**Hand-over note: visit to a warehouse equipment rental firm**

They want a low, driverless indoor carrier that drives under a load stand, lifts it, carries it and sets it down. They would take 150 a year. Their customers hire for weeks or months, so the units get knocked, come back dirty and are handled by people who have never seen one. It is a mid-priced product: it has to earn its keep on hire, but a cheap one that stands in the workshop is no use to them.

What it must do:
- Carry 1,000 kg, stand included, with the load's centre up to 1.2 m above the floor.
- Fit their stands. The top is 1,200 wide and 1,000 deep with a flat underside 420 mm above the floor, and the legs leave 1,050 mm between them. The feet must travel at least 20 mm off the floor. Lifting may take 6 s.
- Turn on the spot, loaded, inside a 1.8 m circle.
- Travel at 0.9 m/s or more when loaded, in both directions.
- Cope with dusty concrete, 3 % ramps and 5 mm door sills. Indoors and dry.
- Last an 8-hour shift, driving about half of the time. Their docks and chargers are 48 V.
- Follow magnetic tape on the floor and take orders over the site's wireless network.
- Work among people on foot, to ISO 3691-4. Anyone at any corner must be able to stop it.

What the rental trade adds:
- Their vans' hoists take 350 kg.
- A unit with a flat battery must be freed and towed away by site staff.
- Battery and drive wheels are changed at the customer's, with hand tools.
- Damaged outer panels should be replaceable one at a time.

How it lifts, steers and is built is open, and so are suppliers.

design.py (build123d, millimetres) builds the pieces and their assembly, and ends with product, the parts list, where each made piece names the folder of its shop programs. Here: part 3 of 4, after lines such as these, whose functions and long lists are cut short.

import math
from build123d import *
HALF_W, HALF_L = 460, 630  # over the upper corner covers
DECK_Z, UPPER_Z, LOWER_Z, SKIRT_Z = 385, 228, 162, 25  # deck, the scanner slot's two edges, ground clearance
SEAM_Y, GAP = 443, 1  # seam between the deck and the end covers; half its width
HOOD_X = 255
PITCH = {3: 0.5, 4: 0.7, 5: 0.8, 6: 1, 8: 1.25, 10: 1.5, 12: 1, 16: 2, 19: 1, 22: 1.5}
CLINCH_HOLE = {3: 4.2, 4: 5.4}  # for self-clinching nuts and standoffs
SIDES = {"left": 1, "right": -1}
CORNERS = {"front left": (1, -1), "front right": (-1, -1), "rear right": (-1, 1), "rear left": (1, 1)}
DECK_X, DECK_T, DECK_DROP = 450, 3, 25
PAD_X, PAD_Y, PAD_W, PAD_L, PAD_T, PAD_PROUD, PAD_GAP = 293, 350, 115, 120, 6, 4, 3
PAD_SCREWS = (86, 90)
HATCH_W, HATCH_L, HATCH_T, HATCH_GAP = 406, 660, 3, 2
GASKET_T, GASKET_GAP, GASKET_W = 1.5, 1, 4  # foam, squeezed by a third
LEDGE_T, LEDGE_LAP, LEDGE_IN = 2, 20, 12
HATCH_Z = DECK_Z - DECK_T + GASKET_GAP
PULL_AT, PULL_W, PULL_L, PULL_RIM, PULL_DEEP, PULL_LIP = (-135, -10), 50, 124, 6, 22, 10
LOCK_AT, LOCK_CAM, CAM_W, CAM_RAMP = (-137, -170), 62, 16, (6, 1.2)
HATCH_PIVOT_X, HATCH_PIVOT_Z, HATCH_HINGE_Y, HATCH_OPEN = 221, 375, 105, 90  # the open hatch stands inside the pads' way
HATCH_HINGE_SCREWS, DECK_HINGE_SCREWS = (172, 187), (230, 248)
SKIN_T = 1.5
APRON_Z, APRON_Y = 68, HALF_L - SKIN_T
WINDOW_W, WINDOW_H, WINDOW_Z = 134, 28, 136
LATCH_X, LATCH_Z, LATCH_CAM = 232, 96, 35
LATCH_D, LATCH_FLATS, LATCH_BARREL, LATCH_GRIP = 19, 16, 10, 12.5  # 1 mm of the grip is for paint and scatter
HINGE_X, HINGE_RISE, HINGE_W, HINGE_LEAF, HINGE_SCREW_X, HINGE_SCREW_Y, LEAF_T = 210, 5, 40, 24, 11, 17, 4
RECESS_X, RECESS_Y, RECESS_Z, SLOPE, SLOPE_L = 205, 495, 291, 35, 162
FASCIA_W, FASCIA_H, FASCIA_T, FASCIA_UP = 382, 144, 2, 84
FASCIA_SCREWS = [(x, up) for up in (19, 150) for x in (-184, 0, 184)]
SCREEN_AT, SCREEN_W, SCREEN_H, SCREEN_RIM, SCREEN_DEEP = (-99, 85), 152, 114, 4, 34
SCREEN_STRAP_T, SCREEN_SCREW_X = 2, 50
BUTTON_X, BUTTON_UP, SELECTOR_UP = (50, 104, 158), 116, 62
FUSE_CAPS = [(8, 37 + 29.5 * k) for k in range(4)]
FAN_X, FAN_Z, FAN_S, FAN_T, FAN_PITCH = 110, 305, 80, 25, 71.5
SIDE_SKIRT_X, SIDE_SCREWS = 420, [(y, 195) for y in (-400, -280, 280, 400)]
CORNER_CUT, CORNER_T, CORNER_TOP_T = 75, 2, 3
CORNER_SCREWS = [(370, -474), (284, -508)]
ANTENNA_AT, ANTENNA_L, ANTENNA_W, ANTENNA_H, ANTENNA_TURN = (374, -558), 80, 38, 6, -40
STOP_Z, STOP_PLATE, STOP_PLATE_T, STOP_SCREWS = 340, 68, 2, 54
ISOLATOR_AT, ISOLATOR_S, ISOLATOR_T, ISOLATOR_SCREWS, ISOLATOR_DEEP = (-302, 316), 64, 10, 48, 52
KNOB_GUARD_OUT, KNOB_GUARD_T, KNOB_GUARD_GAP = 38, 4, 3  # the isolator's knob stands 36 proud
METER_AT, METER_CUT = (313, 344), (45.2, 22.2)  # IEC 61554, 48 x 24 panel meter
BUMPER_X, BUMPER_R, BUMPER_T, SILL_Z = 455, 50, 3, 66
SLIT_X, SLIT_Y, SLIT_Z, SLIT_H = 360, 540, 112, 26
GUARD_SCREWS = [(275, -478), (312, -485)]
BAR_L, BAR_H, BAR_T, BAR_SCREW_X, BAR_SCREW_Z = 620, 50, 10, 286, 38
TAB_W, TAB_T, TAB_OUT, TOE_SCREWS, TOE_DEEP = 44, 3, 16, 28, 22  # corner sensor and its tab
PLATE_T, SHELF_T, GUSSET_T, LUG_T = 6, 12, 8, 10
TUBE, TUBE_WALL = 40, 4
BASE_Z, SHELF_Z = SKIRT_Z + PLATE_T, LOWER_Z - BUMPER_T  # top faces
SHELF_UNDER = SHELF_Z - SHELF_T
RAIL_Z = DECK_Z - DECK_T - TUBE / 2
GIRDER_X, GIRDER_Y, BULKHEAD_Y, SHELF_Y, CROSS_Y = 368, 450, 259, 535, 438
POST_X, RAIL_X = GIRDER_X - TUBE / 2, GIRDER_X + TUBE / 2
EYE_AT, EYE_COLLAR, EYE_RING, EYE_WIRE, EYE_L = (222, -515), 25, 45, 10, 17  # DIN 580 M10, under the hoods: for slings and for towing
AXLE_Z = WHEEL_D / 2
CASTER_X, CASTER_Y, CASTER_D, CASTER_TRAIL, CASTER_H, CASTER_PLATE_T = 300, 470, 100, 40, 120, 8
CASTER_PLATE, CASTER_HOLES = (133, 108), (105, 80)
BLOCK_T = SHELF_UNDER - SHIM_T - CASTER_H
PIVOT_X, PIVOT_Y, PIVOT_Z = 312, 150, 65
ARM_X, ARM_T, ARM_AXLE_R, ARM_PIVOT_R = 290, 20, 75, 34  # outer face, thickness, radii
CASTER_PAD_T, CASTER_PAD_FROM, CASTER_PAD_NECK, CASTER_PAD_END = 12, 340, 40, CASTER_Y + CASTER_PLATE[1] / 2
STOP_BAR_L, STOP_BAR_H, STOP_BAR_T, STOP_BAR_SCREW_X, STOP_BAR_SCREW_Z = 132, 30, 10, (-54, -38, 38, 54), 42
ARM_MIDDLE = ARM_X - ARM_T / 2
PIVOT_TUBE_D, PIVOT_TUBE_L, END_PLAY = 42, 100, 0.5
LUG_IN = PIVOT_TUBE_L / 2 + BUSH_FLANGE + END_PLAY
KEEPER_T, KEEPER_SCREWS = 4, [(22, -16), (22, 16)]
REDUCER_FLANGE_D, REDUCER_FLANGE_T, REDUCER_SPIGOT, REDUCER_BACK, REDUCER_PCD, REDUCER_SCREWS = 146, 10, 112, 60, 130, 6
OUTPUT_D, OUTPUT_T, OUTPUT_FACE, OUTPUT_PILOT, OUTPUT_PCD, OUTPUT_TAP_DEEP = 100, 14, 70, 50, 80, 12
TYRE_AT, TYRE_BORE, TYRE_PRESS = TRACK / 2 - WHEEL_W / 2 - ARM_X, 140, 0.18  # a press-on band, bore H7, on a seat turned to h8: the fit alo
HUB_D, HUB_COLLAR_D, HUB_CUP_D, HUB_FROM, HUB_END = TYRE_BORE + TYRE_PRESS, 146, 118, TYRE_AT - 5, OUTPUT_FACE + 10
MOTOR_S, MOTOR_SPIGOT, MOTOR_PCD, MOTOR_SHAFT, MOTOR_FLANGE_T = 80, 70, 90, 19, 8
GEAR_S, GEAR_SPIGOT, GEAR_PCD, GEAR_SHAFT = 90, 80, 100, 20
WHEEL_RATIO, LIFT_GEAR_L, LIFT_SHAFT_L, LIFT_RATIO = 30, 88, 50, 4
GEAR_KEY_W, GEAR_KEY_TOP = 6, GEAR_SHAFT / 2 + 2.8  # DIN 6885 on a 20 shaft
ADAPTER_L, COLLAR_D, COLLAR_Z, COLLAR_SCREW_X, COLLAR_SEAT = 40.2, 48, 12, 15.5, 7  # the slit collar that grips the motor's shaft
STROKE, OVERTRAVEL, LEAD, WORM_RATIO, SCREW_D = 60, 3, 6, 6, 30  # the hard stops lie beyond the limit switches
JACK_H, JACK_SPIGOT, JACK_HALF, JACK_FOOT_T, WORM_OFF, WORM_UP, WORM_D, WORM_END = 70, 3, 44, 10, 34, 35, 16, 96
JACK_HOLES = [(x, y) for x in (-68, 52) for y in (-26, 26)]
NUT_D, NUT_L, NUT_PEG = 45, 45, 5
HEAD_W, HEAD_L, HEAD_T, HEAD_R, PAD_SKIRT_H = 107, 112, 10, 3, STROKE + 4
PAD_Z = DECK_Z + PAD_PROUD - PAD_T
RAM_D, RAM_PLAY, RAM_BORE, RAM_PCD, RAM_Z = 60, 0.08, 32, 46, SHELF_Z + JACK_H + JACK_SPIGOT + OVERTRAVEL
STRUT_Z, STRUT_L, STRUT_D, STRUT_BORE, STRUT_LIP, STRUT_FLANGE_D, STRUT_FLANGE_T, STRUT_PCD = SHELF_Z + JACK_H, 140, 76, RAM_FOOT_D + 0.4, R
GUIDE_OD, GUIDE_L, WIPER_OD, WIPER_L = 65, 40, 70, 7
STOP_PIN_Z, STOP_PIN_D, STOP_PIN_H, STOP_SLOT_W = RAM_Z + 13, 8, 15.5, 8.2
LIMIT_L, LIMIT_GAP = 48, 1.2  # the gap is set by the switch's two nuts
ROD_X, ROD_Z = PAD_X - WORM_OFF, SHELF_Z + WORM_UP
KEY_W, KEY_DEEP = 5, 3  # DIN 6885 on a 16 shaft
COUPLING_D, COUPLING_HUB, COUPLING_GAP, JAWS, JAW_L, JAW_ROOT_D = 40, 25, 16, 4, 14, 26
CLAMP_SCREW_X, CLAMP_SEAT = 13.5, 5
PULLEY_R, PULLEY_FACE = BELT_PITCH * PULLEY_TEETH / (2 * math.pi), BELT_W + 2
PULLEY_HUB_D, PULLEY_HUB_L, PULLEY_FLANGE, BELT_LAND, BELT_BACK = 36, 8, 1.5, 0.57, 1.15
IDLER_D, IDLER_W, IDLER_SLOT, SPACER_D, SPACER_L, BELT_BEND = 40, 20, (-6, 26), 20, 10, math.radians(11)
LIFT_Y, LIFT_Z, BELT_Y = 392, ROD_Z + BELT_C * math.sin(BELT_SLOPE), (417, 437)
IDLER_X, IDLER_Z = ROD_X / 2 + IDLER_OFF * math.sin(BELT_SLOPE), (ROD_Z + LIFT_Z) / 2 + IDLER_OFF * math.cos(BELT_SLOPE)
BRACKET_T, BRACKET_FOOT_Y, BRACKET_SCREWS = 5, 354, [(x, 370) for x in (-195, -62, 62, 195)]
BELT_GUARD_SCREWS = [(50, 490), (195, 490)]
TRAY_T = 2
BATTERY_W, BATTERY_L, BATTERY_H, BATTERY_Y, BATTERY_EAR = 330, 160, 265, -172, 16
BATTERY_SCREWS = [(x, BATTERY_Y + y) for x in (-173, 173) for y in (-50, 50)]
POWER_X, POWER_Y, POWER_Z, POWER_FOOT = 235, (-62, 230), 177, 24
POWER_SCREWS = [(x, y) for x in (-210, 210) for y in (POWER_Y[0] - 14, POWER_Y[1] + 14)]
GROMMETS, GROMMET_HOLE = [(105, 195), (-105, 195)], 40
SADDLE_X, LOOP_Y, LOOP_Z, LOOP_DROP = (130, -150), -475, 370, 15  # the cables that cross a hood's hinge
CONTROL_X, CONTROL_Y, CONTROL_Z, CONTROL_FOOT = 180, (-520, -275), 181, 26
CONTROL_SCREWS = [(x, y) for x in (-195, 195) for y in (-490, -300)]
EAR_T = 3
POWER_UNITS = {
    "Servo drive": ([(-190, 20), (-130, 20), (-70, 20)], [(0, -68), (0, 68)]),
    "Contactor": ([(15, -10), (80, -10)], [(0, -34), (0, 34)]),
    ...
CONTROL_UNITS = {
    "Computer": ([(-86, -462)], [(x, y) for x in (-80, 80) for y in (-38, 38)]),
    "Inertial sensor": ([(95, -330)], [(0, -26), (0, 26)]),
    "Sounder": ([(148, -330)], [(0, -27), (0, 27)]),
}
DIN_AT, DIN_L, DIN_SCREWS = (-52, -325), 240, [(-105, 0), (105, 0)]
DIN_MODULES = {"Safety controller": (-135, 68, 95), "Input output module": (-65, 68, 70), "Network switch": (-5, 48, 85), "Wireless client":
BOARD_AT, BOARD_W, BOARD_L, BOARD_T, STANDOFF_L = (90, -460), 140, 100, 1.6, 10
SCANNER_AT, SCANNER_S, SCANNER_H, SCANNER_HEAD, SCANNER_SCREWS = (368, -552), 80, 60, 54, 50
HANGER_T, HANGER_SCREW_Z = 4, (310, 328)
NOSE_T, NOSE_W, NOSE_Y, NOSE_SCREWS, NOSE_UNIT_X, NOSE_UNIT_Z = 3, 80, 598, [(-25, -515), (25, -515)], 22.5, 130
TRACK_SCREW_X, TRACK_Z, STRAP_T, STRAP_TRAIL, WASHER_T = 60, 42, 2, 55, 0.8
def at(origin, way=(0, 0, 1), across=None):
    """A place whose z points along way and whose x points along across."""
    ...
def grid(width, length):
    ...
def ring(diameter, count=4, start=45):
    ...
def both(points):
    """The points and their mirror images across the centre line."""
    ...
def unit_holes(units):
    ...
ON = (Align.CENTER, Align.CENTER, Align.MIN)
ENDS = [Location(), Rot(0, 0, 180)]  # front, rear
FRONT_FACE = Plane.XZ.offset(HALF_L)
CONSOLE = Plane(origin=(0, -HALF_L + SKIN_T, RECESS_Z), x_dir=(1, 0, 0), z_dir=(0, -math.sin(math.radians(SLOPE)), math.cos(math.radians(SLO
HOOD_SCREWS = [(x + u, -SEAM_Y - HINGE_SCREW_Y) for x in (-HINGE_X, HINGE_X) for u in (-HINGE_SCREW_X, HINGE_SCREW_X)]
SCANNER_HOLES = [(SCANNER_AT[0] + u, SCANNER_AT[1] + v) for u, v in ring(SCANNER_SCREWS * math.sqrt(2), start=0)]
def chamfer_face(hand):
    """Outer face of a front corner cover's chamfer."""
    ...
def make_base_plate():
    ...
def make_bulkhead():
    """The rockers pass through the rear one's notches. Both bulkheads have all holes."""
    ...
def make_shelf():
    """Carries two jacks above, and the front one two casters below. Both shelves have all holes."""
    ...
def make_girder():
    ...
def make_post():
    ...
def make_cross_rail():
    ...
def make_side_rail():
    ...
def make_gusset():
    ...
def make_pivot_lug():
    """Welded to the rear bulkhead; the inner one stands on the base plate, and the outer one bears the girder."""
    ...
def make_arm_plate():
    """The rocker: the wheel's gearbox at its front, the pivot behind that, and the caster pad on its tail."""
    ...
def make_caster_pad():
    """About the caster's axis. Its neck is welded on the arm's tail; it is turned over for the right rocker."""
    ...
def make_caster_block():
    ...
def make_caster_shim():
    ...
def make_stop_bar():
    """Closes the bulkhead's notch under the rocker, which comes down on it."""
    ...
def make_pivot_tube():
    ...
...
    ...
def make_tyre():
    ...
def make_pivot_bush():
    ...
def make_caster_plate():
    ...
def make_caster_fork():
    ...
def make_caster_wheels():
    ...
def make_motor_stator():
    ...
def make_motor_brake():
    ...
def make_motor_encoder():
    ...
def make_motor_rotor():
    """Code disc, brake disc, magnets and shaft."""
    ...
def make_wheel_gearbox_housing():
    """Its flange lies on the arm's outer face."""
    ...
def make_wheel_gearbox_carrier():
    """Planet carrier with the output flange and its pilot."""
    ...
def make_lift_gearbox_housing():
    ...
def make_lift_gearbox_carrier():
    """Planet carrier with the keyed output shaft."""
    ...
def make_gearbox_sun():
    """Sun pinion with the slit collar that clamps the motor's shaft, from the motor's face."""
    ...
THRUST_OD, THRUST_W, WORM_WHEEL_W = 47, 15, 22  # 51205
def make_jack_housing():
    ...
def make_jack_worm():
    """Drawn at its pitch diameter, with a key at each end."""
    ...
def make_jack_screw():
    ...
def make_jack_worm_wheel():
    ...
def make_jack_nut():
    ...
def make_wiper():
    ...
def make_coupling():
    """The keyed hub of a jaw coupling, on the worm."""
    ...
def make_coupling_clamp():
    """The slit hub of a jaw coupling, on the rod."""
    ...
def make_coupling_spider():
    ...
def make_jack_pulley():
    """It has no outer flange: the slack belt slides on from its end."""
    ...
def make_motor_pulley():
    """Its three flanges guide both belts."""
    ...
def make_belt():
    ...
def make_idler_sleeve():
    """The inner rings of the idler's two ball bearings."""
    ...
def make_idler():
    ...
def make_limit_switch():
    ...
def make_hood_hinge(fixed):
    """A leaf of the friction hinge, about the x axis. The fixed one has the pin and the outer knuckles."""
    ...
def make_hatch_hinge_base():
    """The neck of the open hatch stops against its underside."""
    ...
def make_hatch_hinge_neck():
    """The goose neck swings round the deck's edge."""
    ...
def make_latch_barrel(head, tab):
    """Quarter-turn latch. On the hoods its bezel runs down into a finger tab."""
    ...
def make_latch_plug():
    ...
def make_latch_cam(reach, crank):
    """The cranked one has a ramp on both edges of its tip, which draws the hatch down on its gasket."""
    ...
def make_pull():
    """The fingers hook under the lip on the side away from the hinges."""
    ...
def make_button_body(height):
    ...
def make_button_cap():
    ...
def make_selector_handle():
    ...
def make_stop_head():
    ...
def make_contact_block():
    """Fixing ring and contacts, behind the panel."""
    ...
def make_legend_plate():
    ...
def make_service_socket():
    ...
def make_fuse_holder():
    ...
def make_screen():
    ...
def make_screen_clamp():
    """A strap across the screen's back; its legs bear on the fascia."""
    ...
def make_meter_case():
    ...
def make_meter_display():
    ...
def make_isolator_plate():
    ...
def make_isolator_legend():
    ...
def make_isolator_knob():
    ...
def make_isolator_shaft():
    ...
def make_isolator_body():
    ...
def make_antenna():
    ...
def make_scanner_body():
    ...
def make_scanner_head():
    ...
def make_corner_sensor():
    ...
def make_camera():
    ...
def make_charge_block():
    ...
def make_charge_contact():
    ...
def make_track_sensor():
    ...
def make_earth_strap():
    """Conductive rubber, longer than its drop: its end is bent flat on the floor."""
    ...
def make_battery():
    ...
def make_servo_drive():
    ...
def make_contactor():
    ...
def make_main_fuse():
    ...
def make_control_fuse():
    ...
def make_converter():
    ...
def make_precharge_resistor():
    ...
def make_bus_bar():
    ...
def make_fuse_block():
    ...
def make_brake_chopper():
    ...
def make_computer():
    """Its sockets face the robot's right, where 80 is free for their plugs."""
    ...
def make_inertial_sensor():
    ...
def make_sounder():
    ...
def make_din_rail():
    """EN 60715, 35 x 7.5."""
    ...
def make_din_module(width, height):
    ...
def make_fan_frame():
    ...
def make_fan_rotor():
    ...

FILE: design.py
def make_grommet():
    return make_round([(48, -TRAY_T - 2.2), (48, -TRAY_T), (GROMMET_HOLE, -TRAY_T), (GROMMET_HOLE, 0), (48, 0), (48, 2.2)], [(32, -TRAY_T - 2.2), (32, 2.2)])


def make_wire_saddle():
    with BuildPart() as saddle:
        Box(18, 22, 1.5, align=ON)
        with BuildSketch(Plane.YZ), Locations((0, 14.5)):
            RectangleRounded(22, 29, 3)
            RectangleRounded(19, 26, 1.5, mode=Mode.SUBTRACT)
        extrude(amount=3, both=True)
    return saddle.part


# ================================================================ places
def on(places, points, z=0):
    return [place * Pos(x, y, z) for place in places for x, y in points]


def behind(places, points, z):
    """For screws and nuts that come from the far side."""
    return [place * Rot(180, 0, 0) for place in on(places, points, z)]


def in_corners(points, z):
    """Points of the front left corner, in all four."""
    return [Pos(sx * x, -sy * y, z) for sx, sy in CORNERS.values() for x, y in points]


def flipped(z, thickness):
    """A flat piece of the front left corner, in all four: it is turned over for the other hand."""
    return [end * place for end in ENDS for place in (Pos(0, 0, z), Pos(0, 0, z + thickness) * Rot(0, 180, 0))]


def upright(x, thickness):
    """A plate that stands along the robot, on the left and on the right."""
    return [Location(Plane.YZ.offset(x)), Location(Plane.YZ.offset(-x - thickness))]


def outward(x, y, z):
    return [at((side * x, y, z), (side, 0, 0), (0, 1, 0)) for side in SIDES.values()]


HERE = [Location()]
AXLES, PIVOTS = outward(ARM_X, 0, AXLE_Z), outward(PIVOT_X, PIVOT_Y, PIVOT_Z)
STOP_BARS = [at((side * ARM_MIDDLE, BULKHEAD_Y + PLATE_T, 0), (0, 1, 0), (-1, 0, 0)) for side in SIDES.values()]
WHEEL_GEARS = [at((side * ARM_X, 0, AXLE_Z), (side, 0, 0), (0, -side, 0)) for side in SIDES.values()]  # both with the collar's key hole up
LIFT_GEAR = at((0, LIFT_Y, LIFT_Z), (0, 1, 0), (-1, 0, 0))
SUNS = [*on(WHEEL_GEARS, [(0, 0)], -REDUCER_BACK), LIFT_GEAR * Pos(0, 0, -LIFT_GEAR_L)]
MOTORS = [*on(AXLES, [(0, 0)], -REDUCER_BACK), SUNS[2]]
CASTERS = in_corners([(CASTER_X, -CASTER_Y)], CASTER_H)
JACKS = [Pos(sx * PAD_X, sy * PAD_Y) * Rot(0, 0, 90 - 90 * sx) for sx, sy in CORNERS.values()]
# Both rods turn the same way. The left jacks have right-hand worms; the right ones, the reverse jacks, have left-hand worms.
PLAIN_JACKS, REVERSE_JACKS = [JACKS[0], JACKS[3]], JACKS[1:3]
WORM = at((-WORM_OFF, 0, ROD_Z), (0, 1, 0), (-1, 0, 0))
THRUST_BEARINGS = [Pos(0, 0, ROD_Z + z) for z in (-WORM_WHEEL_W / 2 - THRUST_W, WORM_WHEEL_W / 2)]
RODS = [at((side * ROD_X, 0, ROD_Z), (0, 1, 0), (-side, 0, 0)) for side in SIDES.values()]
COUPLINGS = [at((side * ROD_X, end * (PAD_Y - WORM_END), ROD_Z), (0, end, 0), (-side, 0, 0)) for side in SIDES.values() for end in (-1, 1)]
CLAMPS = [at((side * ROD_X, end * (PAD_Y - WORM_END - COUPLING_GAP), ROD_Z), (0, -end, 0), (-end, 0, 0)) for side in SIDES.values() for end in (-1, 1)]
PULLEY_BACK = PULLEY_FACE / 2 + PULLEY_FLANGE + PULLEY_HUB_L
PULLEYS = [rod * Pos(0, 0, y - PULLEY_BACK) for rod, y in zip(RODS, BELT_Y)]
TWIN_PULLEY = LIFT_GEAR * Pos(0, 0, BELT_Y[0] - PULLEY_BACK - LIFT_Y)
IDLERS = [at((side * IDLER_X, y - IDLER_W / 2, IDLER_Z), (0, 1, 0)) for side, y in zip(SIDES.values(), BELT_Y)]
IDLER_SEATS = [at((side * IDLER_X, LIFT_Y + BRACKET_T, IDLER_Z), (0, 1, 0)) for side in SIDES.values()]
LIMIT_X = PAD_X + STOP_PIN_SEAT + STOP_PIN_H + LIMIT_GAP
LIMITS = [at((side * LIMIT_X, -PAD_Y, z), (side, 0, 0)) for side in SIDES.values() for z in (STOP_PIN_Z, STOP_PIN_Z + STROKE)]
FRONT = Location(FRONT_FACE)
PANEL = Location(CONSOLE)
BUTTONS = on([PANEL], [(x, BUTTON_UP) for x in BUTTON_X], FASCIA_T)
SOCKET, *SELECTORS = on([PANEL], [(x, SELECTOR_UP) for x in BUTTON_X], FASCIA_T)
STOPS = [end * Location(chamfer_face(hand)) * Pos(0, STOP_Z, STOP_PLATE_T) for end in ENDS for hand in (1, -1)]
ISOLATOR = FRONT * Pos(*ISOLATOR_AT)
TABS = [end * at((hand * (BUMPER_X - BUMPER_R), BUMPER_R - HALF_L, 0), (hand, -1, 0), (1, hand, 0)) * Pos(0, 0, TAB_OUT) for end in ENDS for hand in (1, -1)]
HINGES = [end * Pos(x, -SEAM_Y, DECK_Z + HINGE_RISE) for end in ENDS for x in (-HINGE_X, HINGE_X)]
HATCH_HINGES = [Pos(HATCH_PIVOT_X, side * HATCH_HINGE_Y, HATCH_PIVOT_Z) for side in (-1, 1)]
LATCHES = on([end * Location(Plane.XZ.offset(APRON_Y)) for end in ENDS], both([(LATCH_X, LATCH_Z)]))
LOCK = Pos(*LOCK_AT, HATCH_Z + HATCH_T)
FANS = on([ENDS[1] * FRONT], both([(FAN_X, FAN_Z)]))
SCANNERS = [end * Pos(*SCANNER_AT, UPPER_Z) * Rot(0, 0, 45) for end in ENDS]
NOSES = [end * Location(Plane.XZ.offset(NOSE_Y)) for end in ENDS]
SILLS = [end * at((0, BUMPER_T + BAR_T - HALF_L, TRACK_Z), (0, 1, 0), (-1, 0, 0)) for end in ENDS]
UNITS = {name: on(HERE, places, z) for units, z in ((POWER_UNITS, POWER_Z), (CONTROL_UNITS, CONTROL_Z)) for name, (places, _) in units.items()}
MODULES = {name: Pos(x, DIN_AT[1], CONTROL_Z) for name, (x, _, _) in DIN_MODULES.items()}
SADDLES = [end * at((SADDLE_X[0], LOOP_Y, DECK_Z - SKIN_T), (0, 0, -1), (1, 0, 0)) for end in ENDS]
SADDLES += [end * at((SADDLE_X[1], -CROSS_Y - TUBE / 2, LOOP_Z - LOOP_DROP), (0, -1, 0), (1, 0, 0)) for end in ENDS]
BOARD_Z = CONTROL_Z - TRAY_T + STANDOFF_L

# Screws and nuts of the running gear, the lift, the battery and the fans are set with medium thread locker.
SCREWS = {
    "Caster screw": "ISO7380 M10x45", "Rear caster screw": "ISO7380 M10x20", "Stop bar screw": "ISO4762 M6x16", "Keeper screw": "ISO4762 M6x12", "Wheel gearbox screw": "ISO4762 M8x25", "Hub screw": "ISO4762 M8x20", "Motor screw": "ISO4762 M5x20",
    "Jack foot screw": "ISO4762 M8x20", "Strut screw": "ISO4762 M6x20", "Ram screw": "ISO10642 M6x20", "Pad screw": "ISO10642 M6x16", "Bracket screw": "ISO4762 M8x16",
    "Lift gearbox screw": "ISO4762 M6x16", "Set screw": "ISO4026 M5x6", "Pulley set screw": "ISO4026 M5x8", "Deck screw": "ISO10642 M4x8", "Hatch hinge screw": "ISO10642 M3x8",
    "Side cover screw": "ISO7380 M5x8", "Hood hinge screw": "ISO10642 M4x8", "Deck hinge screw": "ISO10642 M4x12", "Fascia screw": "ISO7380 M4x8", "Fan screw": "ISO7380 M4x30",
    "Corner screw": "ISO7380 M6x12", "Stop plate screw": "ISO7380 M3x6", "Isolator screw": "ISO10642 M4x20", "Guard screw": "ISO4762 M8x12", "Sill screw": "ISO7380 M6x12",
    "Sensor screw": "ISO4762 M4x10", "Track sensor screw": "ISO4762 M4x12", "Battery screw": "ISO4762 M6x12", "Power plate screw": "ISO4762 M6x8", "Mounting screw": "ISO4762 M6x12",
    "Unit screw": "ISO4762 M4x8", "Rail screw": "ISO7380 M4x6", "Collar screw": "ISO4762 M5x20", "Screen screw": "ISO7380 M4x8", "Cam screw": "ISO7380 M5x8", "Board screw": "ISO4762 M3x6", "Scanner screw": "ISO4762 M5x12",
    "Hanger screw": "ISO4762 M4x10", "Nut screw": "ISO4026 M6x16", "Coupling screw": "ISO4762 M5x16", "Idler screw": "ISO4762 M8x45", "Long idler screw": "ISO4762 M8x65",
}


def copies(piece, places):
    return [place * piece for place in places]


def screws(name, places):
    return copies(make_screw(SCREWS[name]), places)


if __name__ == "__main__":
    assembly = Compound(children=[
        # frame
        Pos(0, 0, SKIRT_Z) * make_base_plate(),  # Base plate-1
        *copies(make_bulkhead(), [end * Pos(0, 0, BASE_Z) * Location(Plane.XZ.offset(BULKHEAD_Y)) for end in ENDS]),  # Bulkhead
        *copies(make_shelf(), on(ENDS, [(0, 0)], SHELF_UNDER)),  # Shelf
        *copies(make_girder(), upright(GIRDER_X, PLATE_T)),  # Girder
        *copies(make_post(), on(ENDS, both([(POST_X, -CROSS_Y)]), SHELF_Z)),  # Post
        *copies(make_cross_rail(), on(ENDS, [(0, -CROSS_Y)], RAIL_Z)),  # Cross rail
        *copies(make_side_rail(), on(ENDS, [(RAIL_X, 0)], RAIL_Z)),  # Side rail
        *copies(make_gusset(), flipped(DECK_Z - CORNER_TOP_T - GUSSET_T, GUSSET_T)),  # Gusset
        *copies(make_pivot_lug(), on(upright(PIVOT_X - LUG_IN - LUG_T, LUG_T) + upright(PIVOT_X + LUG_IN, LUG_T), [(PIVOT_Y, PIVOT_Z)])),  # Pivot lug
        *copies(make_eye_bolt(), in_corners([EYE_AT], SHELF_Z)),  # Eye bolt
        # casters
        *copies(make_caster_plate(), CASTERS),  # Caster plate
        *copies(make_caster_fork(), CASTERS),  # Caster fork
        *copies(make_caster_wheels(), [caster * at((0, CASTER_TRAIL, CASTER_D / 2 - CASTER_H), (1, 0, 0)) for caster in CASTERS]),  # Caster wheels
        *copies(make_caster_block(), CASTERS[:2]),  # Caster block
        *copies(make_caster_shim(), on(CASTERS[:2], [(0, 0)], BLOCK_T)),  # Caster shim
        *screws("Caster screw", behind(CASTERS[:2], grid(*CASTER_HOLES), -CASTER_PLATE_T)),  # Caster screw
        *screws("Rear caster screw", behind(CASTERS[2:], grid(*CASTER_HOLES), -CASTER_PLATE_T)),  # Rear caster screw
        # rockers
        *copies(make_arm_plate(), upright(ARM_X - ARM_T, ARM_T)),  # Arm plate
        *copies(make_pivot_tube(), PIVOTS),  # Pivot tube
        *copies(make_caster_pad(), [CASTERS[3], CASTERS[2] * Pos(0, 0, CASTER_PAD_T) * Rot(0, 180, 0)]),  # Caster pad
        *copies(make_pivot_bush(), [pivot * Rot(turn, 0, 0) * Pos(0, 0, PIVOT_TUBE_L / 2) for turn in (0, 180) for pivot in PIVOTS]),  # Pivot bush
        *copies(make_pivot_pin(), PIVOTS),  # Pivot pin
        *copies(make_keeper(), on(upright(PIVOT_X + LUG_IN + LUG_T, KEEPER_T), [(PIVOT_Y, PIVOT_Z)])),  # Keeper
        *screws("Keeper screw", on(PIVOTS, KEEPER_SCREWS, LUG_IN + LUG_T + KEEPER_T)),  # Keeper screw
        *copies(make_stop_bar(), STOP_BARS),  # Stop bar
        *screws("Stop bar screw", on(STOP_BARS, [(x, STOP_BAR_SCREW_Z) for x in STOP_BAR_SCREW_X], STOP_BAR_T)),  # Stop bar screw
        # drive wheels
        *copies(make_wheel_hub(), AXLES),  # Wheel hub
        *copies(make_tyre(), on(AXLES, [(0, 0)], TYRE_AT)),  # Tyre
        *screws("Hub screw", on(AXLES, ring(OUTPUT_PCD, REDUCER_SCREWS, 0), HUB_END)),  # Hub screw
        *copies(make_wheel_gearbox_housing(), WHEEL_GEARS),  # Wheel gearbox housing
        *copies(make_wheel_gearbox_carrier(), WHEEL_GEARS),  # Wheel gearbox carrier
        *copies(make_gearbox_sun(), SUNS[:2]),  # Wheel gearbox sun
        *screws("Wheel gearbox screw", on(AXLES, ring(REDUCER_PCD, REDUCER_SCREWS, 0), REDUCER_FLANGE_T)),  # Wheel gearbox screw
        *copies(make_motor_stator(), MOTORS),  # Motor stator
        *copies(make_motor_rotor(), MOTORS),  # Motor rotor
        *copies(make_motor_brake(), MOTORS),  # Motor brake
        *copies(make_motor_encoder(), MOTORS),  # Motor encoder
        *screws("Motor screw", behind(MOTORS, ring(MOTOR_PCD), -MOTOR_FLANGE_T)),  # Motor screw
        *screws("Collar screw", [sun * at((COLLAR_SCREW_X, -COLLAR_SEAT, COLLAR_Z), (0, -1, 0)) for sun in SUNS]),  # Collar screw
        # lift
        *copies(make_jack_housing(), on(PLAIN_JACKS, [(0, 0)], SHELF_Z)),  # Jack housing
        *copies(make_jack_worm(), [jack * WORM for jack in PLAIN_JACKS]),  # Jack worm
        *copies(make_jack_worm_wheel(), on(PLAIN_JACKS, [(0, 0)], ROD_Z)),  # Jack worm wheel
        *copies(make_sleeve(THRUST_OD, 25.06, THRUST_W), [jack * place for jack in PLAIN_JACKS for place in THRUST_BEARINGS]),  # Jack thrust bearing
        *copies(make_jack_screw(), on(PLAIN_JACKS, [(0, 0)], SHELF_Z)),  # Jack screw
        *copies(make_jack_nut(), on(PLAIN_JACKS, [(0, 0)], RAM_Z)),  # Jack nut
        *copies(make_jack_housing(), on(REVERSE_JACKS, [(0, 0)], SHELF_Z)),  # Reverse jack housing
        *copies(make_jack_worm(), [jack * WORM for jack in REVERSE_JACKS]),  # Reverse jack worm
        *copies(make_jack_worm_wheel(), on(REVERSE_JACKS, [(0, 0)], ROD_Z)),  # Reverse jack worm wheel
        *copies(make_sleeve(THRUST_OD, 25.06, THRUST_W), [jack * place for jack in REVERSE_JACKS for place in THRUST_BEARINGS]),  # Reverse jack thrust bearing
        *copies(make_jack_screw(), on(REVERSE_JACKS, [(0, 0)], SHELF_Z)),  # Reverse jack screw
        *copies(make_jack_nut(), on(REVERSE_JACKS, [(0, 0)], RAM_Z)),  # Reverse jack nut
        *screws("Jack foot screw", on(JACKS, JACK_HOLES, SHELF_Z + JACK_FOOT_T)),  # Jack foot screw
        *copies(make_strut(), on(JACKS, [(0, 0)], STRUT_Z)),  # Strut

        *copies(make_sleeve(GUIDE_OD, RAM_D, GUIDE_L), on(JACKS, [(0, 0)], STRUT_Z + GUIDE_AT)),  # Guide bush
        *copies(make_wiper(), on(JACKS, [(0, 0)], STRUT_Z + STRUT_L - WIPER_L)),  # Wiper
        *screws("Strut screw", on(JACKS, ring(STRUT_PCD), STRUT_Z + STRUT_FLANGE_T)),  # Strut screw
        *copies(make_ram(), on(JACKS, [(0, 0)], RAM_Z)),  # Ram
        *copies(make_stop_pin(), [jack * at((STOP_PIN_SEAT, 0, STOP_PIN_Z), (1, 0, 0)) for jack in JACKS]),  # Stop pin
        *screws("Nut screw", [jack * at((NUT_PEG - NUT_D / 2 - 16, 0, STOP_PIN_Z), (-1, 0, 0)) for jack in JACKS]),  # Nut screw
        *copies(make_ram_head(), on(JACKS, [(0, 0)], PAD_Z - HEAD_T)),  # Ram head
        *copies(make_pad_skirt(), [jack * Pos(0, 0, PAD_Z) * end for jack in JACKS for end in ENDS]),  # Pad skirt
        *screws("Ram screw", on(JACKS, ring(RAM_PCD), PAD_Z)),  # Ram screw
        *copies(make_pad(), on(JACKS, [(0, 0)], PAD_Z)),  # Pad
        *screws("Pad screw", on(JACKS, grid(*PAD_SCREWS), PAD_Z + PAD_T)),  # Pad screw
        *copies(make_lift_rod(), RODS),  # Lift rod
        *copies(make_coupling(), COUPLINGS),  # Coupling
        *copies(make_coupling_spider(), on(COUPLINGS, [(0, 0)], -COUPLING_GAP / 2)),  # Coupling spider
        *copies(make_coupling_clamp(), CLAMPS),  # Coupling clamp
        *screws("Coupling screw", [clamp * at((CLAMP_SCREW_X, -CLAMP_SEAT, COUPLING_HUB / 2), (0, -1, 0)) for clamp in CLAMPS]),  # Coupling screw
        *screws("Set screw", [coupling * at((WORM_D / 2 + KEY_W - KEY_DEEP + 6, 0, COUPLING_HUB / 2), (1, 0, 0)) for coupling in COUPLINGS] + [TWIN_PULLEY * at((GEAR_KEY_TOP + 5.7, 0, PULLEY_HUB_L / 2), (1, 0, 0))]),  # Set screw
        *copies(make_jack_pulley(), PULLEYS),  # Jack pulley
        *screws("Pulley set screw", [pulley * at((PULLEY_HUB_D / 2, 0, PULLEY_HUB_L / 2), (1, 0, 0)) for pulley in PULLEYS]),  # Pulley set screw
        TWIN_PULLEY * make_motor_pulley(),  # Motor pulley-1
        *copies(make_belt(), [at((0, y, LIFT_Z), (0, -side, 0), (side * ROD_X, 0, ROD_Z - LIFT_Z)) for side, y in zip(SIDES.values(), BELT_Y)]),  # Belt
        make_lift_bracket(),  # Lift bracket-1
        *screws("Bracket screw", on(HERE, BRACKET_SCREWS, SHELF_Z + BRACKET_T)),  # Bracket screw
        LIFT_GEAR * make_lift_gearbox_housing(),  # Lift gearbox housing-1
        LIFT_GEAR * make_lift_gearbox_carrier(),  # Lift gearbox carrier-1
        SUNS[2] * make_gearbox_sun(),  # Lift gearbox sun-1
        *screws("Lift gearbox screw", on([LIFT_GEAR], ring(GEAR_PCD), BRACKET_T)),  # Lift gearbox screw
        *copies(make_idler(), IDLERS),  # Idler
        *copies(make_idler_sleeve(), IDLERS),  # Idler sleeve
        IDLER_SEATS[0] * make_sleeve(SPACER_D, 8.4, SPACER_L),  # Idler spacer-1
        IDLER_SEATS[1] * make_sleeve(SPACER_D, 8.4, SPACER_L + BELT_Y[1] - BELT_Y[0]),  # Long idler spacer-1
        *screws("Idler screw", on(IDLERS[:1], [(0, 0)], IDLER_W)),  # Idler screw
        *screws("Long idler screw", on(IDLERS[1:], [(0, 0)], IDLER_W)),  # Long idler screw
        *copies(make_flange_nut(), behind(IDLER_SEATS, [(0, 0)], -BRACKET_T)),  # Idler nut
        make_belt_guard(),  # Belt guard-1
        make_right_belt_guard(),  # Right belt guard-1
        *copies(make_limit_switch(), LIMITS),  # Limit switch
        *copies(make_nut(12, 17, 4), on([PANEL], FUSE_CAPS, -4) + on(LIMITS, [(0, 0)], GIRDER_X + PLATE_T - LIMIT_X) + on(LIMITS, [(0, 0)], GIRDER_X - 4 - LIMIT_X)),  # Panel nut
        # deck and hatch
        make_deck(),  # Deck-1
        *screws("Deck screw", on(HERE, DECK_SCREWS, DECK_Z)),  # Deck screw
        Pos(0, 0, DECK_Z - DECK_T - LEDGE_T) * make_ledge(),  # Ledge-1
        Pos(0, 0, DECK_Z - DECK_T) * make_gasket(),  # Gasket-1
        Pos(0, 0, HATCH_Z) * make_hatch(),  # Hatch-1
        Pos(*PULL_AT, HATCH_Z + HATCH_T) * make_pull(),  # Pull-1
        *copies(make_hatch_hinge_base(), HATCH_HINGES),  # Hatch hinge base
        *copies(make_hatch_hinge_neck(), HATCH_HINGES),  # Hatch hinge neck
        *screws("Hatch hinge screw", on(HERE, DECK_HINGE_HOLES, DECK_Z) + on(HERE, HATCH_HINGE_HOLES, HATCH_Z + HATCH_T)),  # Hatch hinge screw
        LOCK * make_latch_barrel(27, 0),  # Lock barrel-1
        LOCK * make_latch_plug(),  # Lock plug-1
        LOCK * Rot(0, 0, 180) * make_latch_cam(LOCK_CAM, LATCH_GRIP - HATCH_T - GASKET_GAP - LEDGE_T - 0.3),  # Lock cam-1
        *copies(make_side_cover(), ENDS),  # Side cover
        *screws("Side cover screw", [at((side * (GIRDER_X + PLATE_T + SKIN_T), y, z), (side, 0, 0)) for side in SIDES.values() for y, z in SIDE_SCREWS]),  # Side cover screw
        # hoods
        make_front_hood(),  # Front hood-1
        ENDS[1] * make_rear_hood(),  # Rear hood-1
        *copies(make_apron(), ENDS),  # Apron
        *copies(make_hood_rib(), [end * Location(Plane.YZ.offset(side * x)) for end, x in ((ENDS[0], HOOD_X - SKIN_T / 2), (ENDS[1], HOOD_X - SKIN_T / 2), (ENDS[0], RECESS_X + SKIN_T / 2)) for side in (1, -1)]),  # Hood rib
        PANEL * make_console(),  # Console-1
        *copies(make_clinch_nut(4), behind(ENDS, HOOD_SCREWS, DECK_Z - SKIN_T) + behind([PANEL], FASCIA_SCREWS, -SKIN_T)),  # Clinch nut
        *copies(make_hood_hinge(True), HINGES),  # Hinge fixed leaf
        *copies(make_hood_hinge(False), HINGES),  # Hinge moving leaf
        *screws("Hood hinge screw", on(ENDS, HOOD_SCREWS, DECK_Z + LEAF_T)),  # Hood hinge screw
        *screws("Deck hinge screw", on(ENDS, [(x, HINGE_SCREW_Y - SEAM_Y) for x, _ in HOOD_SCREWS], DECK_Z + LEAF_T)),  # Deck hinge screw
        *copies(make_latch_barrel(33, LATCH_Z - APRON_Z), LATCHES),  # Latch barrel
        *copies(make_latch_plug(), LATCHES),  # Latch plug
        *copies(make_latch_cam(LATCH_CAM, 0), [latch * Rot(0, 0, -90) for latch in LATCHES]),  # Latch cam
        *copies(make_nut(LATCH_D, 23, 3), on(LATCHES, [(0, 0)], -SKIN_T - 3) + [LOCK * Pos(0, 0, -HATCH_T - 3)]),  # Latch nut
        *screws("Cam screw", behind(LATCHES + [LOCK], [(0, 0)], -LATCH_GRIP - 3)),  # Cam screw
        *copies(make_fan_frame(), behind(FANS, [(0, 0)], -SKIN_T)),  # Fan frame
        *copies(make_fan_rotor(), behind(FANS, [(0, 0)], -SKIN_T)),  # Fan rotor
        *screws("Fan screw", on(FANS, grid(FAN_PITCH, FAN_PITCH))),  # Fan screw
        *copies(make_nut(4, 7, 3.2), behind(FANS, grid(FAN_PITCH, FAN_PITCH), -SKIN_T - FAN_T)),  # Fan nut
        *copies(make_wire_saddle(), SADDLES),  # Wire saddle
        # console
        PANEL * make_fascia(),  # Fascia-1
        *screws("Fascia screw", on([PANEL], FASCIA_SCREWS, FASCIA_T)),  # Fascia screw
        PANEL * Pos(*SCREEN_AT, FASCIA_T) * make_screen(),  # Screen-1
        PANEL * Pos(*SCREEN_AT) * make_screen_clamp(),  # Screen clamp-1
        *screws("Screen screw", behind([PANEL * Pos(*SCREEN_AT)], both([(SCREEN_SCREW_X, 0)]), FASCIA_T - SCREEN_DEEP - SCREEN_STRAP_T)),  # Screen screw
        *copies(make_fuse_holder(), on([PANEL], FUSE_CAPS, FASCIA_T)),  # Fuse holder
        *copies(make_button_body(10), BUTTONS),  # Button body
        BUTTONS[0] * make_button_cap(),  # Start button-1
        BUTTONS[1] * make_button_cap(),  # Halt button-1
        BUTTONS[2] * make_button_cap(),  # Reset button-1
        *copies(make_button_body(9), SELECTORS),  # Selector body
        *copies(make_selector_handle(), SELECTORS),  # Selector handle
        SOCKET * make_service_socket(),  # Service socket-1
        SOCKET * Pos(0, 0, -FASCIA_T - 5) * make_nut(22, 27, 5),  # Socket nut-1
        *copies(make_contact_block(), on(STOPS, [(0, 0)], -STOP_PLATE_T - CORNER_T) + on(BUTTONS + SELECTORS, [(0, 0)], -FASCIA_T)),  # Contact block
        *copies(make_legend_plate(), STOPS + BUTTONS + SELECTORS + [SOCKET]),  # Legend plate
        # corner covers
        make_meter_wall(),  # Meter wall-1
        make_isolator_wall(),  # Isolator wall-1
        ENDS[1] * make_scanner_wall(),  # Scanner wall-1
        ENDS[1] * make_plain_wall(),  # Plain wall-1
        *copies(make_corner_top(), flipped(DECK_Z - CORNER_TOP_T, CORNER_TOP_T)),  # Corner top
        *copies(make_corner_floor(), flipped(UPPER_Z, CORNER_T)[1::2]),  # Corner floor
        *copies(make_knob_guard(), [ISOLATOR * place for place in upright(ISOLATOR_S / 2 + KNOB_GUARD_GAP, KNOB_GUARD_T)]),  # Knob guard
        *screws("Corner screw", in_corners(CORNER_SCREWS, DECK_Z)),  # Corner screw
        *copies(make_antenna(), [end * Pos(hand * ANTENNA_AT[0], ANTENNA_AT[1], DECK_Z) * Rot(0, 0, hand * ANTENNA_TURN) for end in ENDS for hand in (1, -1)]),  # Antenna
        *copies(make_stop_plate(), on(STOPS, [(0, 0)], -STOP_PLATE_T)),  # Stop plate
        *screws("Stop plate screw", on(STOPS, grid(STOP_SCREWS, STOP_SCREWS))),  # Stop plate screw
        *copies(make_clinch_nut(3), behind(STOPS, grid(STOP_SCREWS, STOP_SCREWS), -STOP_PLATE_T - CORNER_T)),  # Stop plate nut
        *copies(make_button_body(16), STOPS),  # Stop body
        *copies(make_stop_head(), STOPS),  # Stop head
        ISOLATOR * make_isolator_plate(),  # Isolator plate-1
        ISOLATOR * Pos(0, 0, ISOLATOR_T) * make_isolator_legend(),  # Isolator legend-1
        ISOLATOR * Pos(0, 0, ISOLATOR_T) * make_isolator_knob(),  # Isolator knob-1
        ISOLATOR * Pos(0, 0, ISOLATOR_T) * make_isolator_shaft(),  # Isolator shaft-1
        ISOLATOR * Pos(0, 0, -CORNER_T) * make_isolator_body(),  # Isolator body-1
        *screws("Isolator screw", on([ISOLATOR], grid(ISOLATOR_SCREWS, ISOLATOR_SCREWS), ISOLATOR_T)),  # Isolator screw
        FRONT * Pos(*METER_AT) * make_meter_case(),  # Meter case-1
        FRONT * Pos(*METER_AT, 1) * make_meter_display(),  # Meter display-1
        # bumpers
        *copies(make_bumper(), ENDS),  # Bumper
        *copies(make_guard_top(), flipped(SHELF_Z, BUMPER_T)),  # Guard top
        *copies(make_waist_wall(), flipped(LOWER_Z, UPPER_Z - LOWER_Z - 2)),  # Waist wall
        *copies(make_sensor_tab(), TABS),  # Sensor tab
        *copies(make_sill_bar(), on(ENDS, [(0, BUMPER_T + BAR_T / 2 - HALF_L)], SKIRT_Z + BAR_H / 2)),  # Sill bar
        *screws("Sill screw", on([end * FRONT for end in ENDS], both([(BAR_SCREW_X, BAR_SCREW_Z)]))),  # Sill screw
        *screws("Guard screw", in_corners(GUARD_SCREWS, LOWER_Z)),  # Guard screw
        # sensors
        *copies(make_corner_sensor(), on(TABS, [(0, SLIT_Z)])),  # Corner sensor
        *screws("Sensor screw", behind(TABS, both([(TOE_SCREWS / 2, SLIT_Z)]), -TAB_T) + behind(NOSES, both([(NOSE_UNIT_X, NOSE_UNIT_Z)]), -NOSE_T) + [SILLS[1] * Pos(TRACK_SCREW_X, 0, STRAP_T + WASHER_T)]),  # Sensor screw
        SILLS[0] * make_track_sensor(),  # Track sensor-1
        *screws("Track sensor screw", on(SILLS[:1], both([(TRACK_SCREW_X, 0)]), 6)),  # Track sensor screw
        SILLS[1] * Pos(TRACK_SCREW_X, 0) * make_earth_strap(),  # Antistatic strap-1
        SILLS[1] * Pos(TRACK_SCREW_X, 0, STRAP_T) * make_sleeve(9, 4.3, WASHER_T),  # Strap washer-1
        *copies(make_scanner_hanger(), ENDS),  # Scanner hanger
        *copies(make_scanner_body(), SCANNERS),  # Scanner body
        *copies(make_scanner_head(), SCANNERS),  # Scanner head
        *screws("Scanner screw", on(ENDS, SCANNER_HOLES, UPPER_Z + SCANNER_H + HANGER_T)),  # Scanner screw
        *copies(make_nose_bracket(), ENDS),  # Nose bracket
        NOSES[0] * Pos(0, WINDOW_Z) * make_camera(),  # Camera-1
        NOSES[1] * Pos(0, WINDOW_Z) * make_charge_block(),  # Charge block-1
        *copies(make_charge_contact(), on(NOSES[1:], both([(32, WINDOW_Z)]), 24)),  # Charge contact
        *screws("Hanger screw", on([end * Location(Plane.XZ.offset(CROSS_Y + TUBE / 2 + HANGER_T)) for end in ENDS], [(POST_X, z) for z in HANGER_SCREW_Z])),  # Hanger screw
        *screws("Mounting screw", behind(ENDS, NOSE_SCREWS, SHELF_UNDER - NOSE_T) + on(HERE, CONTROL_SCREWS + both(BELT_GUARD_SCREWS), SHELF_Z + TRAY_T)),  # Mounting screw
        # battery and power plate
        Pos(0, BATTERY_Y, BASE_Z) * make_battery_tray(),  # Battery tray-1
        Pos(0, BATTERY_Y, BASE_Z + TRAY_T) * make_battery(),  # Battery-1
        *screws("Battery screw", on(HERE, BATTERY_SCREWS, BASE_Z + TRAY_T + 4)),  # Battery screw
        make_power_plate(),  # Power plate-1
        *screws("Power plate screw", on(HERE, POWER_SCREWS, BASE_Z + TRAY_T)),  # Power plate screw
        *copies(make_grommet(), on(HERE, GROMMETS, POWER_Z)),  # Grommet
        *copies(make_servo_drive(), UNITS["Servo drive"]),  # Servo drive
        *copies(make_contactor(), UNITS["Contactor"]),  # Contactor
        *copies(make_main_fuse(), UNITS["Main fuse"]),  # Main fuse
        *copies(make_control_fuse(), UNITS["Control fuse"]),  # Control fuse
        *copies(make_converter(), UNITS["Converter"]),  # Converter
        *copies(make_precharge_resistor(), UNITS["Precharge resistor"]),  # Precharge resistor
        *copies(make_fuse_block(), UNITS["Fuse block"]),  # Fuse block
        *copies(make_bus_bar(), UNITS["Bus bar"]),  # Bus bar
        *copies(make_brake_chopper(), UNITS["Brake chopper"]),  # Brake chopper
        *screws("Unit screw", on(HERE, unit_holes(POWER_UNITS), POWER_Z + EAR_T) + on(HERE, unit_holes(CONTROL_UNITS), CONTROL_Z + EAR_T)),  # Unit screw
        *copies(make_clinch_nut(4), behind(HERE, unit_holes(POWER_UNITS), POWER_Z - TRAY_T) + behind(HERE, unit_holes(CONTROL_UNITS) + RAIL_SCREWS, CONTROL_Z - TRAY_T)),  # Plate nut
        # control plate
        make_control_plate(),  # Control plate-1
        *copies(make_computer(), UNITS["Computer"]),  # Computer
        *copies(make_inertial_sensor(), UNITS["Inertial sensor"]),  # Inertial sensor
        *copies(make_sounder(), UNITS["Sounder"]),  # Sounder
        Pos(*DIN_AT, CONTROL_Z) * make_din_rail(),  # Top hat rail-1
        *screws("Rail screw", on(HERE, RAIL_SCREWS, CONTROL_Z + 1)),  # Rail screw
        MODULES["Safety controller"] * make_din_module(*DIN_MODULES["Safety controller"][1:]),  # Safety controller-1
        MODULES["Input output module"] * make_din_module(*DIN_MODULES["Input output module"][1:]),  # Input output module-1
        MODULES["Network switch"] * make_din_module(*DIN_MODULES["Network switch"][1:]),  # Network switch-1
        MODULES["Wireless client"] * make_din_module(*DIN_MODULES["Wireless client"][1:]),  # Wireless client-1
        *copies(make_sleeve(CLINCH_HOLE[3], 3, STANDOFF_L), on(HERE, BOARD_SCREWS, CONTROL_Z - TRAY_T)),  # Standoff
        Pos(*BOARD_AT, BOARD_Z) * make_interface_board(),  # Interface board-1
        *screws("Board screw", on(HERE, BOARD_SCREWS, BOARD_Z + BOARD_T)),  # Board screw
    ])

    # ============================================================ pieces
    ORANGE, BLACK, FRAME = "#ee6f52 paint", "#17181b paint", "#26282c paint"
    S235, S355, DC01, GALVANISED = "mild steel S235", "structural steel S355", "steel DC01", "galvanised steel DX51D"

    def made(material, finish, *names):
        return {name: {"folder": name.lower().replace(" ", "_"), "material": material, "finish": finish} for name in names}

    def bought(what, material, finish, grams, **more):
        return {"bought": what, "material": material, "finish": finish, "grams": grams, **more}

    def thread(d, z0, z1, points=((0, 0),), male=False):
        return [{"male": male, "d": d, "pitch": PITCH[d], "from": [x, y, z0], "to": [x, y, z1]} for x, y in points]

    MOTOR = "brushless servo motor 48 V 750 W, 3000 rpm, 2.39 N m, with 1.5 N m spring brake 24 V and 1024-line sine-cosine safety encoder"
    WHEEL_GEAR = f"planetary gearbox for a 200 wheel, {WHEEL_RATIO}:1, 130 N m, 210 N m peak, output flange on taper roller bearings for 675 kg, sealed"
    LIFT_GEARBOX = f"planetary gearbox, 90 flange, {LIFT_RATIO}:1, 50 N m, sealed"
    JACK = "screw jack 25 kN: worm gearbox 6:1 with {} worm, lead screw Tr30x6 with travelling bronze nut"
    IDLER = "plain idler roller 40 x 20 on two sealed ball bearings, bore 8"
    CASTER = "twin-wheel swivel castor, 100 x 30 polyurethane, 120 high, plate holes 105 x 80, 450 kg"
    HINGE, NECK_HINGE = "adjustable friction hinge 40 x 48, 3 N m", "concealed goose-neck torque hinge, 3 N m"
    LATCH, CAM_LOCK = "quarter-turn latch 19 x 10 with finger tab, cam 35", f"cam lock 19 x 10, cranked cam {LOCK_CAM} with lead-in ramps"
    BUTTON, SELECTOR = "industrial push button 22 mm, momentary, lit 24 V", "panel selector switch 22 mm, 2 positions, maintained"
    STOP, MAIN_SWITCH = "emergency stop button 22 mm, 40 mm head, twist release", "battery isolator, rotary cam switch 80 A 60 V DC, plate 64 x 64"
    SCREEN, METER = "touch panel 7.5 inch, 24 V 8 W, with rear clamp", "panel voltmeter 48 x 24, 0 to 100 V"
    SCANNER, FAN, CHARGER = "safety laser scanner 270 deg, 3 m protective field, 24 V 4 W", "axial fan 80 x 80 x 25, 24 V 2.4 W", "charging contact block, 2 poles, 60 V 40 A"
    BARREL_22, BARREL_19 = thread(22, 0, -14, male=True), thread(LATCH_D, 0, -LATCH_BARREL, male=True)
    CAM_THREAD = thread(5, -LATCH_GRIP - 3, 7 - LATCH_GRIP)
    NOSE_THREADS = thread(4, 0, 9, both([(NOSE_UNIT_X, NOSE_UNIT_Z - WINDOW_Z)]))
    HEAD_FINISH = {"Deck screw": ORANGE, "Hatch hinge screw": ORANGE} | dict.fromkeys(["Pad screw", "Corner screw", "Sill screw", "Fascia screw", "Stop plate screw", "Hood hinge screw", "Deck hinge screw", "Side cover screw", "Fan screw"], "blackened steel")

    def motor_threads(length):
        return thread(5, -length, 25 - length, ring(MOTOR_PCD))

    def clamp_thread(x, z, length):
        return [{"male": False, "d": 5, "pitch": PITCH[5], "from": [x, 0.75, z], "to": [x, length, z]}]

    def jack_parts(name, hand, paint):
        what = JACK.format(hand)
        return {f"{name} housing": bought(what, "cast iron", paint, 3400, threads=thread(6, JACK_H, JACK_H - 15, ring(STRUT_PCD))), f"{name} worm": bought(what, "steel", "bright steel", 350),
                f"{name} worm wheel": bought(what, "bronze", "bronze", 240), f"{name} thrust bearing": bought(what, "bearing steel", "bright steel", 110),
                f"{name} screw": bought(what, "steel", "bright steel", 800), f"{name} nut": bought(what, "bronze", "bronze", 380)}

    def across(d, r0, r1, heights):
        return [{"male": False, "d": d, "pitch": PITCH[d], "from": [r0, 0, z], "to": [r1, 0, z]} for z in heights]

    pieces = {
        **made(S355, FRAME, "Base plate", "Bulkhead", "Shelf", "Girder", "Post", "Cross rail", "Side rail", "Gusset", "Pivot lug", "Arm plate", "Pivot tube", "Caster pad"),
        **made("steel C45", "blackened steel", "Pivot pin", "Lift rod"),
        **made("steel C45", "chrome", "Ram"),
        **made("cast iron", "blackened steel", "Wheel hub"),
        **made("aluminium 6061-T6", "aluminium", "Strut", "Caster block"),
        **made(S235, "zinc steel", "Keeper", "Stop bar", "Lift bracket", "Scanner hanger"),
        **made(S235, BLACK, "Pad", "Ram head", "Bumper", "Guard top", "Sensor tab", "Sill bar", "Corner top", "Nose bracket", "Knob guard"),
        **made(DC01, BLACK, "Meter wall", "Isolator wall", "Scanner wall", "Plain wall", "Corner floor", "Waist wall", "Pad skirt"),
        **made(S235, ORANGE, "Deck"),
        **made(DC01, ORANGE, "Ledge", "Side cover"),
        **made("aluminium 5052-H32", ORANGE, "Hatch", "Front hood", "Rear hood", "Apron", "Hood rib", "Console"),
        **made("aluminium 5052-H32", "#202227 paint", "Fascia"),
        **made("aluminium 5052-H32", "#f0c010 paint", "Stop plate"),
        **made(GALVANISED, "zinc steel", "Battery tray", "Power plate", "Control plate", "Belt guard", "Right belt guard", "Caster shim"),
        **made("foam", "black rubber", "Gasket"),
        **made("FR4", "green", "Interface board"),
        **{name: {"bought": size, "finish": HEAD_FINISH.get(name, "zinc steel")} for name, size in SCREWS.items()},
        "Clinch nut": {"bought": "CLINCH M4"},
        "Plate nut": {"bought": "CLINCH M4"},
        "Stop plate nut": {"bought": "CLINCH M3"},
        "Fan nut": {"bought": "ISO4032 M4"},
        "Strap washer": {"bought": "ISO7089 M4"},
        "Standoff": {"bought": f"STANDOFF M3x{STANDOFF_L}"},
        "Panel nut": bought("lock nut M12 x 1", "brass", "nickel", 4, threads=thread(12, 0, 4)),
        "Latch nut": bought("lock nut M19 x 1", "zinc steel", "zinc steel", 4, threads=thread(LATCH_D, 0, 3)),
        "Socket nut": bought("lock nut M22 x 1.5", "pa6", "black plastic", 2, threads=thread(22, 0, 5)),
        "Stop pin": bought("shoulder screw 8 x 10, M6, ISO 7379, 12.9", "alloy steel 12.9", "blackened steel", 11, threads=thread(6, -2.6, -11, male=True)),
        "Idler nut": bought("serrated flange nut M8, class 8, zinc plated, DIN 6923", "steel, class 8", "zinc steel", 8, threads=thread(8, 0, 8)),
        "Eye bolt": bought("eye bolt DIN580 M10, 230 kg, steel C15E, zinc-plated", "forged steel C15E", "zinc steel", 93, threads=thread(10, 0, -EYE_L, male=True)),
        "Caster plate": bought(CASTER, "steel", "zinc steel", 1000),
        "Caster fork": bought(CASTER, "steel", "zinc steel", 860),
        "Caster wheels": bought(CASTER, "polyurethane on aluminium", "#b3261e plastic", 1100),
        "Pivot bush": bought("flanged composite bush 25 x 28 x 16.5, flange 35", "mild steel strip with sintered bronze and PTFE lining", "tin-plated steel", 19),
        "Tyre": bought("press-on tyre 200 x 50, bore 140 H7, polyurethane 93 Shore A with steel band, 800 kg", "polyurethane on steel", "#b3261e plastic", 1700),
        "Wheel gearbox housing": bought(WHEEL_GEAR, "steel and aluminium", "#3a3d42 paint", 2900, threads=motor_threads(REDUCER_BACK)),
        "Wheel gearbox carrier": bought(WHEEL_GEAR, "steel", "bright steel", 2300, threads=thread(8, OUTPUT_FACE, OUTPUT_FACE - OUTPUT_TAP_DEEP, ring(OUTPUT_PCD, REDUCER_SCREWS, 0))),
        "Wheel gearbox sun": bought(WHEEL_GEAR, "steel", "bright steel", 310, threads=clamp_thread(COLLAR_SCREW_X, COLLAR_Z, 16)),
        "Lift gearbox housing": bought(LIFT_GEARBOX, "steel and aluminium", "#3a3d42 paint", 1700, threads=thread(6, 0, -14, ring(GEAR_PCD)) + motor_threads(LIFT_GEAR_L)),
        "Lift gearbox carrier": bought(LIFT_GEARBOX, "steel", "bright steel", 620),
        "Lift gearbox sun": bought(LIFT_GEARBOX, "steel", "bright steel", 310, threads=clamp_thread(COLLAR_SCREW_X, COLLAR_Z, 16)),
        "Motor stator": bought(MOTOR, "aluminium, steel and copper", "black paint", 2100),
        "Motor rotor": bought(MOTOR, "steel", "bright steel", 900),
        "Motor brake": bought(MOTOR, "steel and copper", "#55585e paint", 700),
        "Motor encoder": bought(MOTOR, "pa6", "#a02020 plastic", 120),
        **jack_parts("Jack", "right-hand", "#2c5a8c paint"),
        **jack_parts("Reverse jack", "left-hand", "#4f7a45 paint"),
        "Guide bush": bought("wrapped composite bush 60 x 65 x 40", "mild steel strip with sintered bronze and PTFE lining", "tin-plated steel", 147),
        "Wiper": bought("rod wiper 60 x 70 x 7, metal case, nbr", "rubber", "black rubber", 25),
        "Coupling": bought("jaw coupling hub 40 x 25, bore 16, keyway", "aluminium 6061", "aluminium", 80, threads=across(5, 10.3, COUPLING_D / 2, [COUPLING_HUB / 2])),
        "Coupling clamp": bought("jaw coupling clamp hub 40 x 25, bore 16, slit", "aluminium 6061", "aluminium", 78, threads=clamp_thread(CLAMP_SCREW_X, COUPLING_HUB / 2, 13)),
        "Coupling spider": bought("jaw coupling spider 40, polyurethane 92 Shore A, 10 N m", "rubber", "#e0a020 rubber", 8),
        "Jack pulley": bought("timing pulley HTD 5M, 30 teeth, 15 mm belt, one flange, bore 16, keyway", "aluminium 6061", "aluminium", 85, threads=across(5, 10.3, PULLEY_HUB_D / 2, [PULLEY_HUB_L / 2])),
        "Motor pulley": bought("timing pulley HTD 5M, 30 teeth, for two 15 mm belts, three flanges, bore 20, keyway", "aluminium 6061", "aluminium", 155, threads=across(5, GEAR_KEY_TOP, PULLEY_HUB_D / 2, [PULLEY_HUB_L / 2])),
        "Idler": bought(IDLER, "steel and aluminium", "aluminium", 70),
        "Idler sleeve": bought(IDLER, "bearing steel", "bright steel", 20),
        "Idler spacer": bought("round spacer M8 x 10, plain, outside 20", "steel", "zinc steel", 20),
        "Long idler spacer": bought("round spacer M8 x 30, plain, outside 20", "steel", "zinc steel", 61),
        "Belt": bought("timing belt round-tooth 5 mm, 15 wide, endless, 680 long, 136 teeth", "rubber", "black rubber", 35, flexible=True),
        "Limit switch": bought("inductive proximity switch M12 x 1, 24 V, 2 mm", "brass", "nickel", 25, threads=thread(12, 3, LIMIT_L - 6, male=True)),
        "Pull": bought("recessed snap-in pull 50 x 124 with finger lip", "abs", "black plastic", 22),
        "Hatch hinge base": bought(NECK_HINGE, "steel", "zinc steel", 65, threads=thread(3, DECK_Z - DECK_T - HATCH_PIVOT_Z, DECK_Z - DECK_T - HATCH_PIVOT_Z - 5, [(x - HATCH_PIVOT_X, 0) for x in DECK_HINGE_SCREWS])),
        "Hatch hinge neck": bought(NECK_HINGE, "steel", "zinc steel", 85, threads=thread(3, HATCH_Z - HATCH_PIVOT_Z, HATCH_Z - HATCH_PIVOT_Z - 5, [(x - HATCH_PIVOT_X, 0) for x in HATCH_HINGE_SCREWS])),
        "Hinge fixed leaf": bought(HINGE, "zinc die-cast", "black paint", 35),
        "Hinge moving leaf": bought(HINGE, "zinc die-cast", "black paint", 30),

        "Lock barrel": bought(CAM_LOCK, "zinc die-cast", "black paint", 20, threads=BARREL_19),
        "Lock plug": bought(CAM_LOCK, "zinc die-cast", "black paint", 18, threads=CAM_THREAD),
        "Lock cam": bought(CAM_LOCK, "zinc steel", "zinc steel", 25),
        "Latch barrel": bought(LATCH, "zinc die-cast", "black paint", 45, threads=BARREL_19),
        "Latch plug": bought(LATCH, "zinc die-cast", "#2b2d31 paint", 18, threads=CAM_THREAD),
        "Latch cam": bought(LATCH, "zinc steel", "zinc steel", 15),
        "Fan frame": bought(FAN, "pbt, glass-filled", "black plastic", 45),
        "Fan rotor": bought(FAN, "pbt, glass-filled", "dark grey plastic", 30),
        "Screen": bought(SCREEN, "pc", "#8fbcd8 plastic", 620, threads=thread(4, -SCREEN_DEEP, 9 - SCREEN_DEEP, both([(SCREEN_SCREW_X, 0)]))),
        "Screen clamp": bought(SCREEN, "zinc steel", "zinc steel", 98),
        "Fuse holder": bought("panel fuse holder 5 x 20 with fuse 2 A", "pa6", "black plastic", 8, threads=thread(12, 0, -12, male=True)),
        "Button body": bought(BUTTON, "pa66", "black plastic", 12, threads=BARREL_22),
        "Start button": bought(BUTTON, "pc", "#17a58f plastic", 3),
        "Halt button": bought(BUTTON, "pc", "#ee4048 plastic", 3),
        "Reset button": bought(BUTTON, "pc", "#3f86ff plastic", 3),
        "Selector body": bought(SELECTOR, "pa6", "black plastic", 12, threads=BARREL_22),
        "Selector handle": bought(SELECTOR, "pa6", "black plastic", 7),
        "Stop body": bought(STOP, "pa6", "black plastic", 14, threads=BARREL_22),
        "Stop head": bought(STOP, "pa6", "#c81e32 plastic", 14),
        "Contact block": bought("contact block with fixing ring for 22 mm controls, 2 contacts, 24 V 3 A", "pa6", "grey plastic", 32, threads=thread(22, 0, -13)),
        "Legend plate": bought("self-adhesive legend plate for 22 mm controls", "abs", "#d9dde2 plastic", 1),
        "Service socket": bought("RJ45 panel socket 22 mm", "zinc die-cast", "#55534c paint", 35, threads=thread(22, 0, -16, male=True)),
        "Isolator plate": bought(MAIN_SWITCH, "abs", "black plastic", 25),
        "Isolator legend": bought(MAIN_SWITCH, "abs", "#d9b520 plastic", 4),
        "Isolator knob": bought(MAIN_SWITCH, "pa6", "#c42a22 plastic", 25),
        "Isolator shaft": bought(MAIN_SWITCH, "steel", "zinc steel", 30),
        "Isolator body": bought(MAIN_SWITCH, "pa6", "grey plastic", 240, threads=thread(4, 0, -12, grid(ISOLATOR_SCREWS, ISOLATOR_SCREWS))),
        "Meter case": bought(METER, "abs", "#8b8f96 plastic", 18),
        "Meter display": bought(METER, "pc", "#ff4060 plastic", 1),
        "Antenna": bought("low-profile self-adhesive antenna 2.4 and 5 GHz, 80 x 38", "abs", "#101114 plastic", 25),
        "Corner sensor": bought("time-of-flight obstacle sensor 24 V 1 W", "abs", "black plastic", 45, threads=thread(4, 0, 9, both([(TOE_SCREWS / 2, 0)]))),
        "Track sensor": bought("magnetic track sensor 165 wide, 24 V 1 W", "aluminium", "black paint", 220),
        "Antistatic strap": bought("antistatic strap, conductive rubber", "rubber", "black rubber", 6),
        "Scanner body": bought(SCANNER, "aluminium", "#e0b818 paint", 560, threads=thread(5, SCANNER_H, SCANNER_H - 10, grid(SCANNER_SCREWS, SCANNER_SCREWS))),
        "Scanner head": bought(SCANNER, "pc", "#101114 plastic", 220),
        "Camera": bought("depth camera 90 x 25 x 25, USB 5 V 3 W", "aluminium", "black paint", 75, threads=NOSE_THREADS),
        "Charge block": bought(CHARGER, "pa6", "black plastic", 90, threads=NOSE_THREADS),
        "Charge contact": bought(CHARGER, "copper", "copper", 26),
        "Battery": bought("lithium iron phosphate battery 48 V 50 Ah, 100 A, with management board, protection, thermistors and a switched, fused charge port", "steel case", "#2f5fa8 paint", 26000),
        "Grommet": bought("rubber grommet for a 40 mm hole, 40 x 32, 2 mm panel", "rubber", "black rubber", 7, flexible=True),
        "Wire saddle": bought("self-adhesive wire saddle 19 x 26", "pa6", "white plastic", 2),
        "Servo drive": bought("servo drive 48 V, 25 A, 70 A peak, 24 V logic supply, CANopen, quick-stop ramp input, safe torque off, ready contact, encoder output", "aluminium", "#33363b paint", 650),
        "Contactor": bought("DC contactor 100 A, coil 24 V 4 W with suppressor, mirror contact", "pa6", "#e6e2d6 plastic", 330),
        "Main fuse": bought("fuse holder with bolt-in fuse 80 A 58 V", "pa6", "#b02a20 plastic", 110),
        "Control fuse": bought("fuse holder with blade fuse 10 A 58 V", "pa6", "#b02a20 plastic", 35),
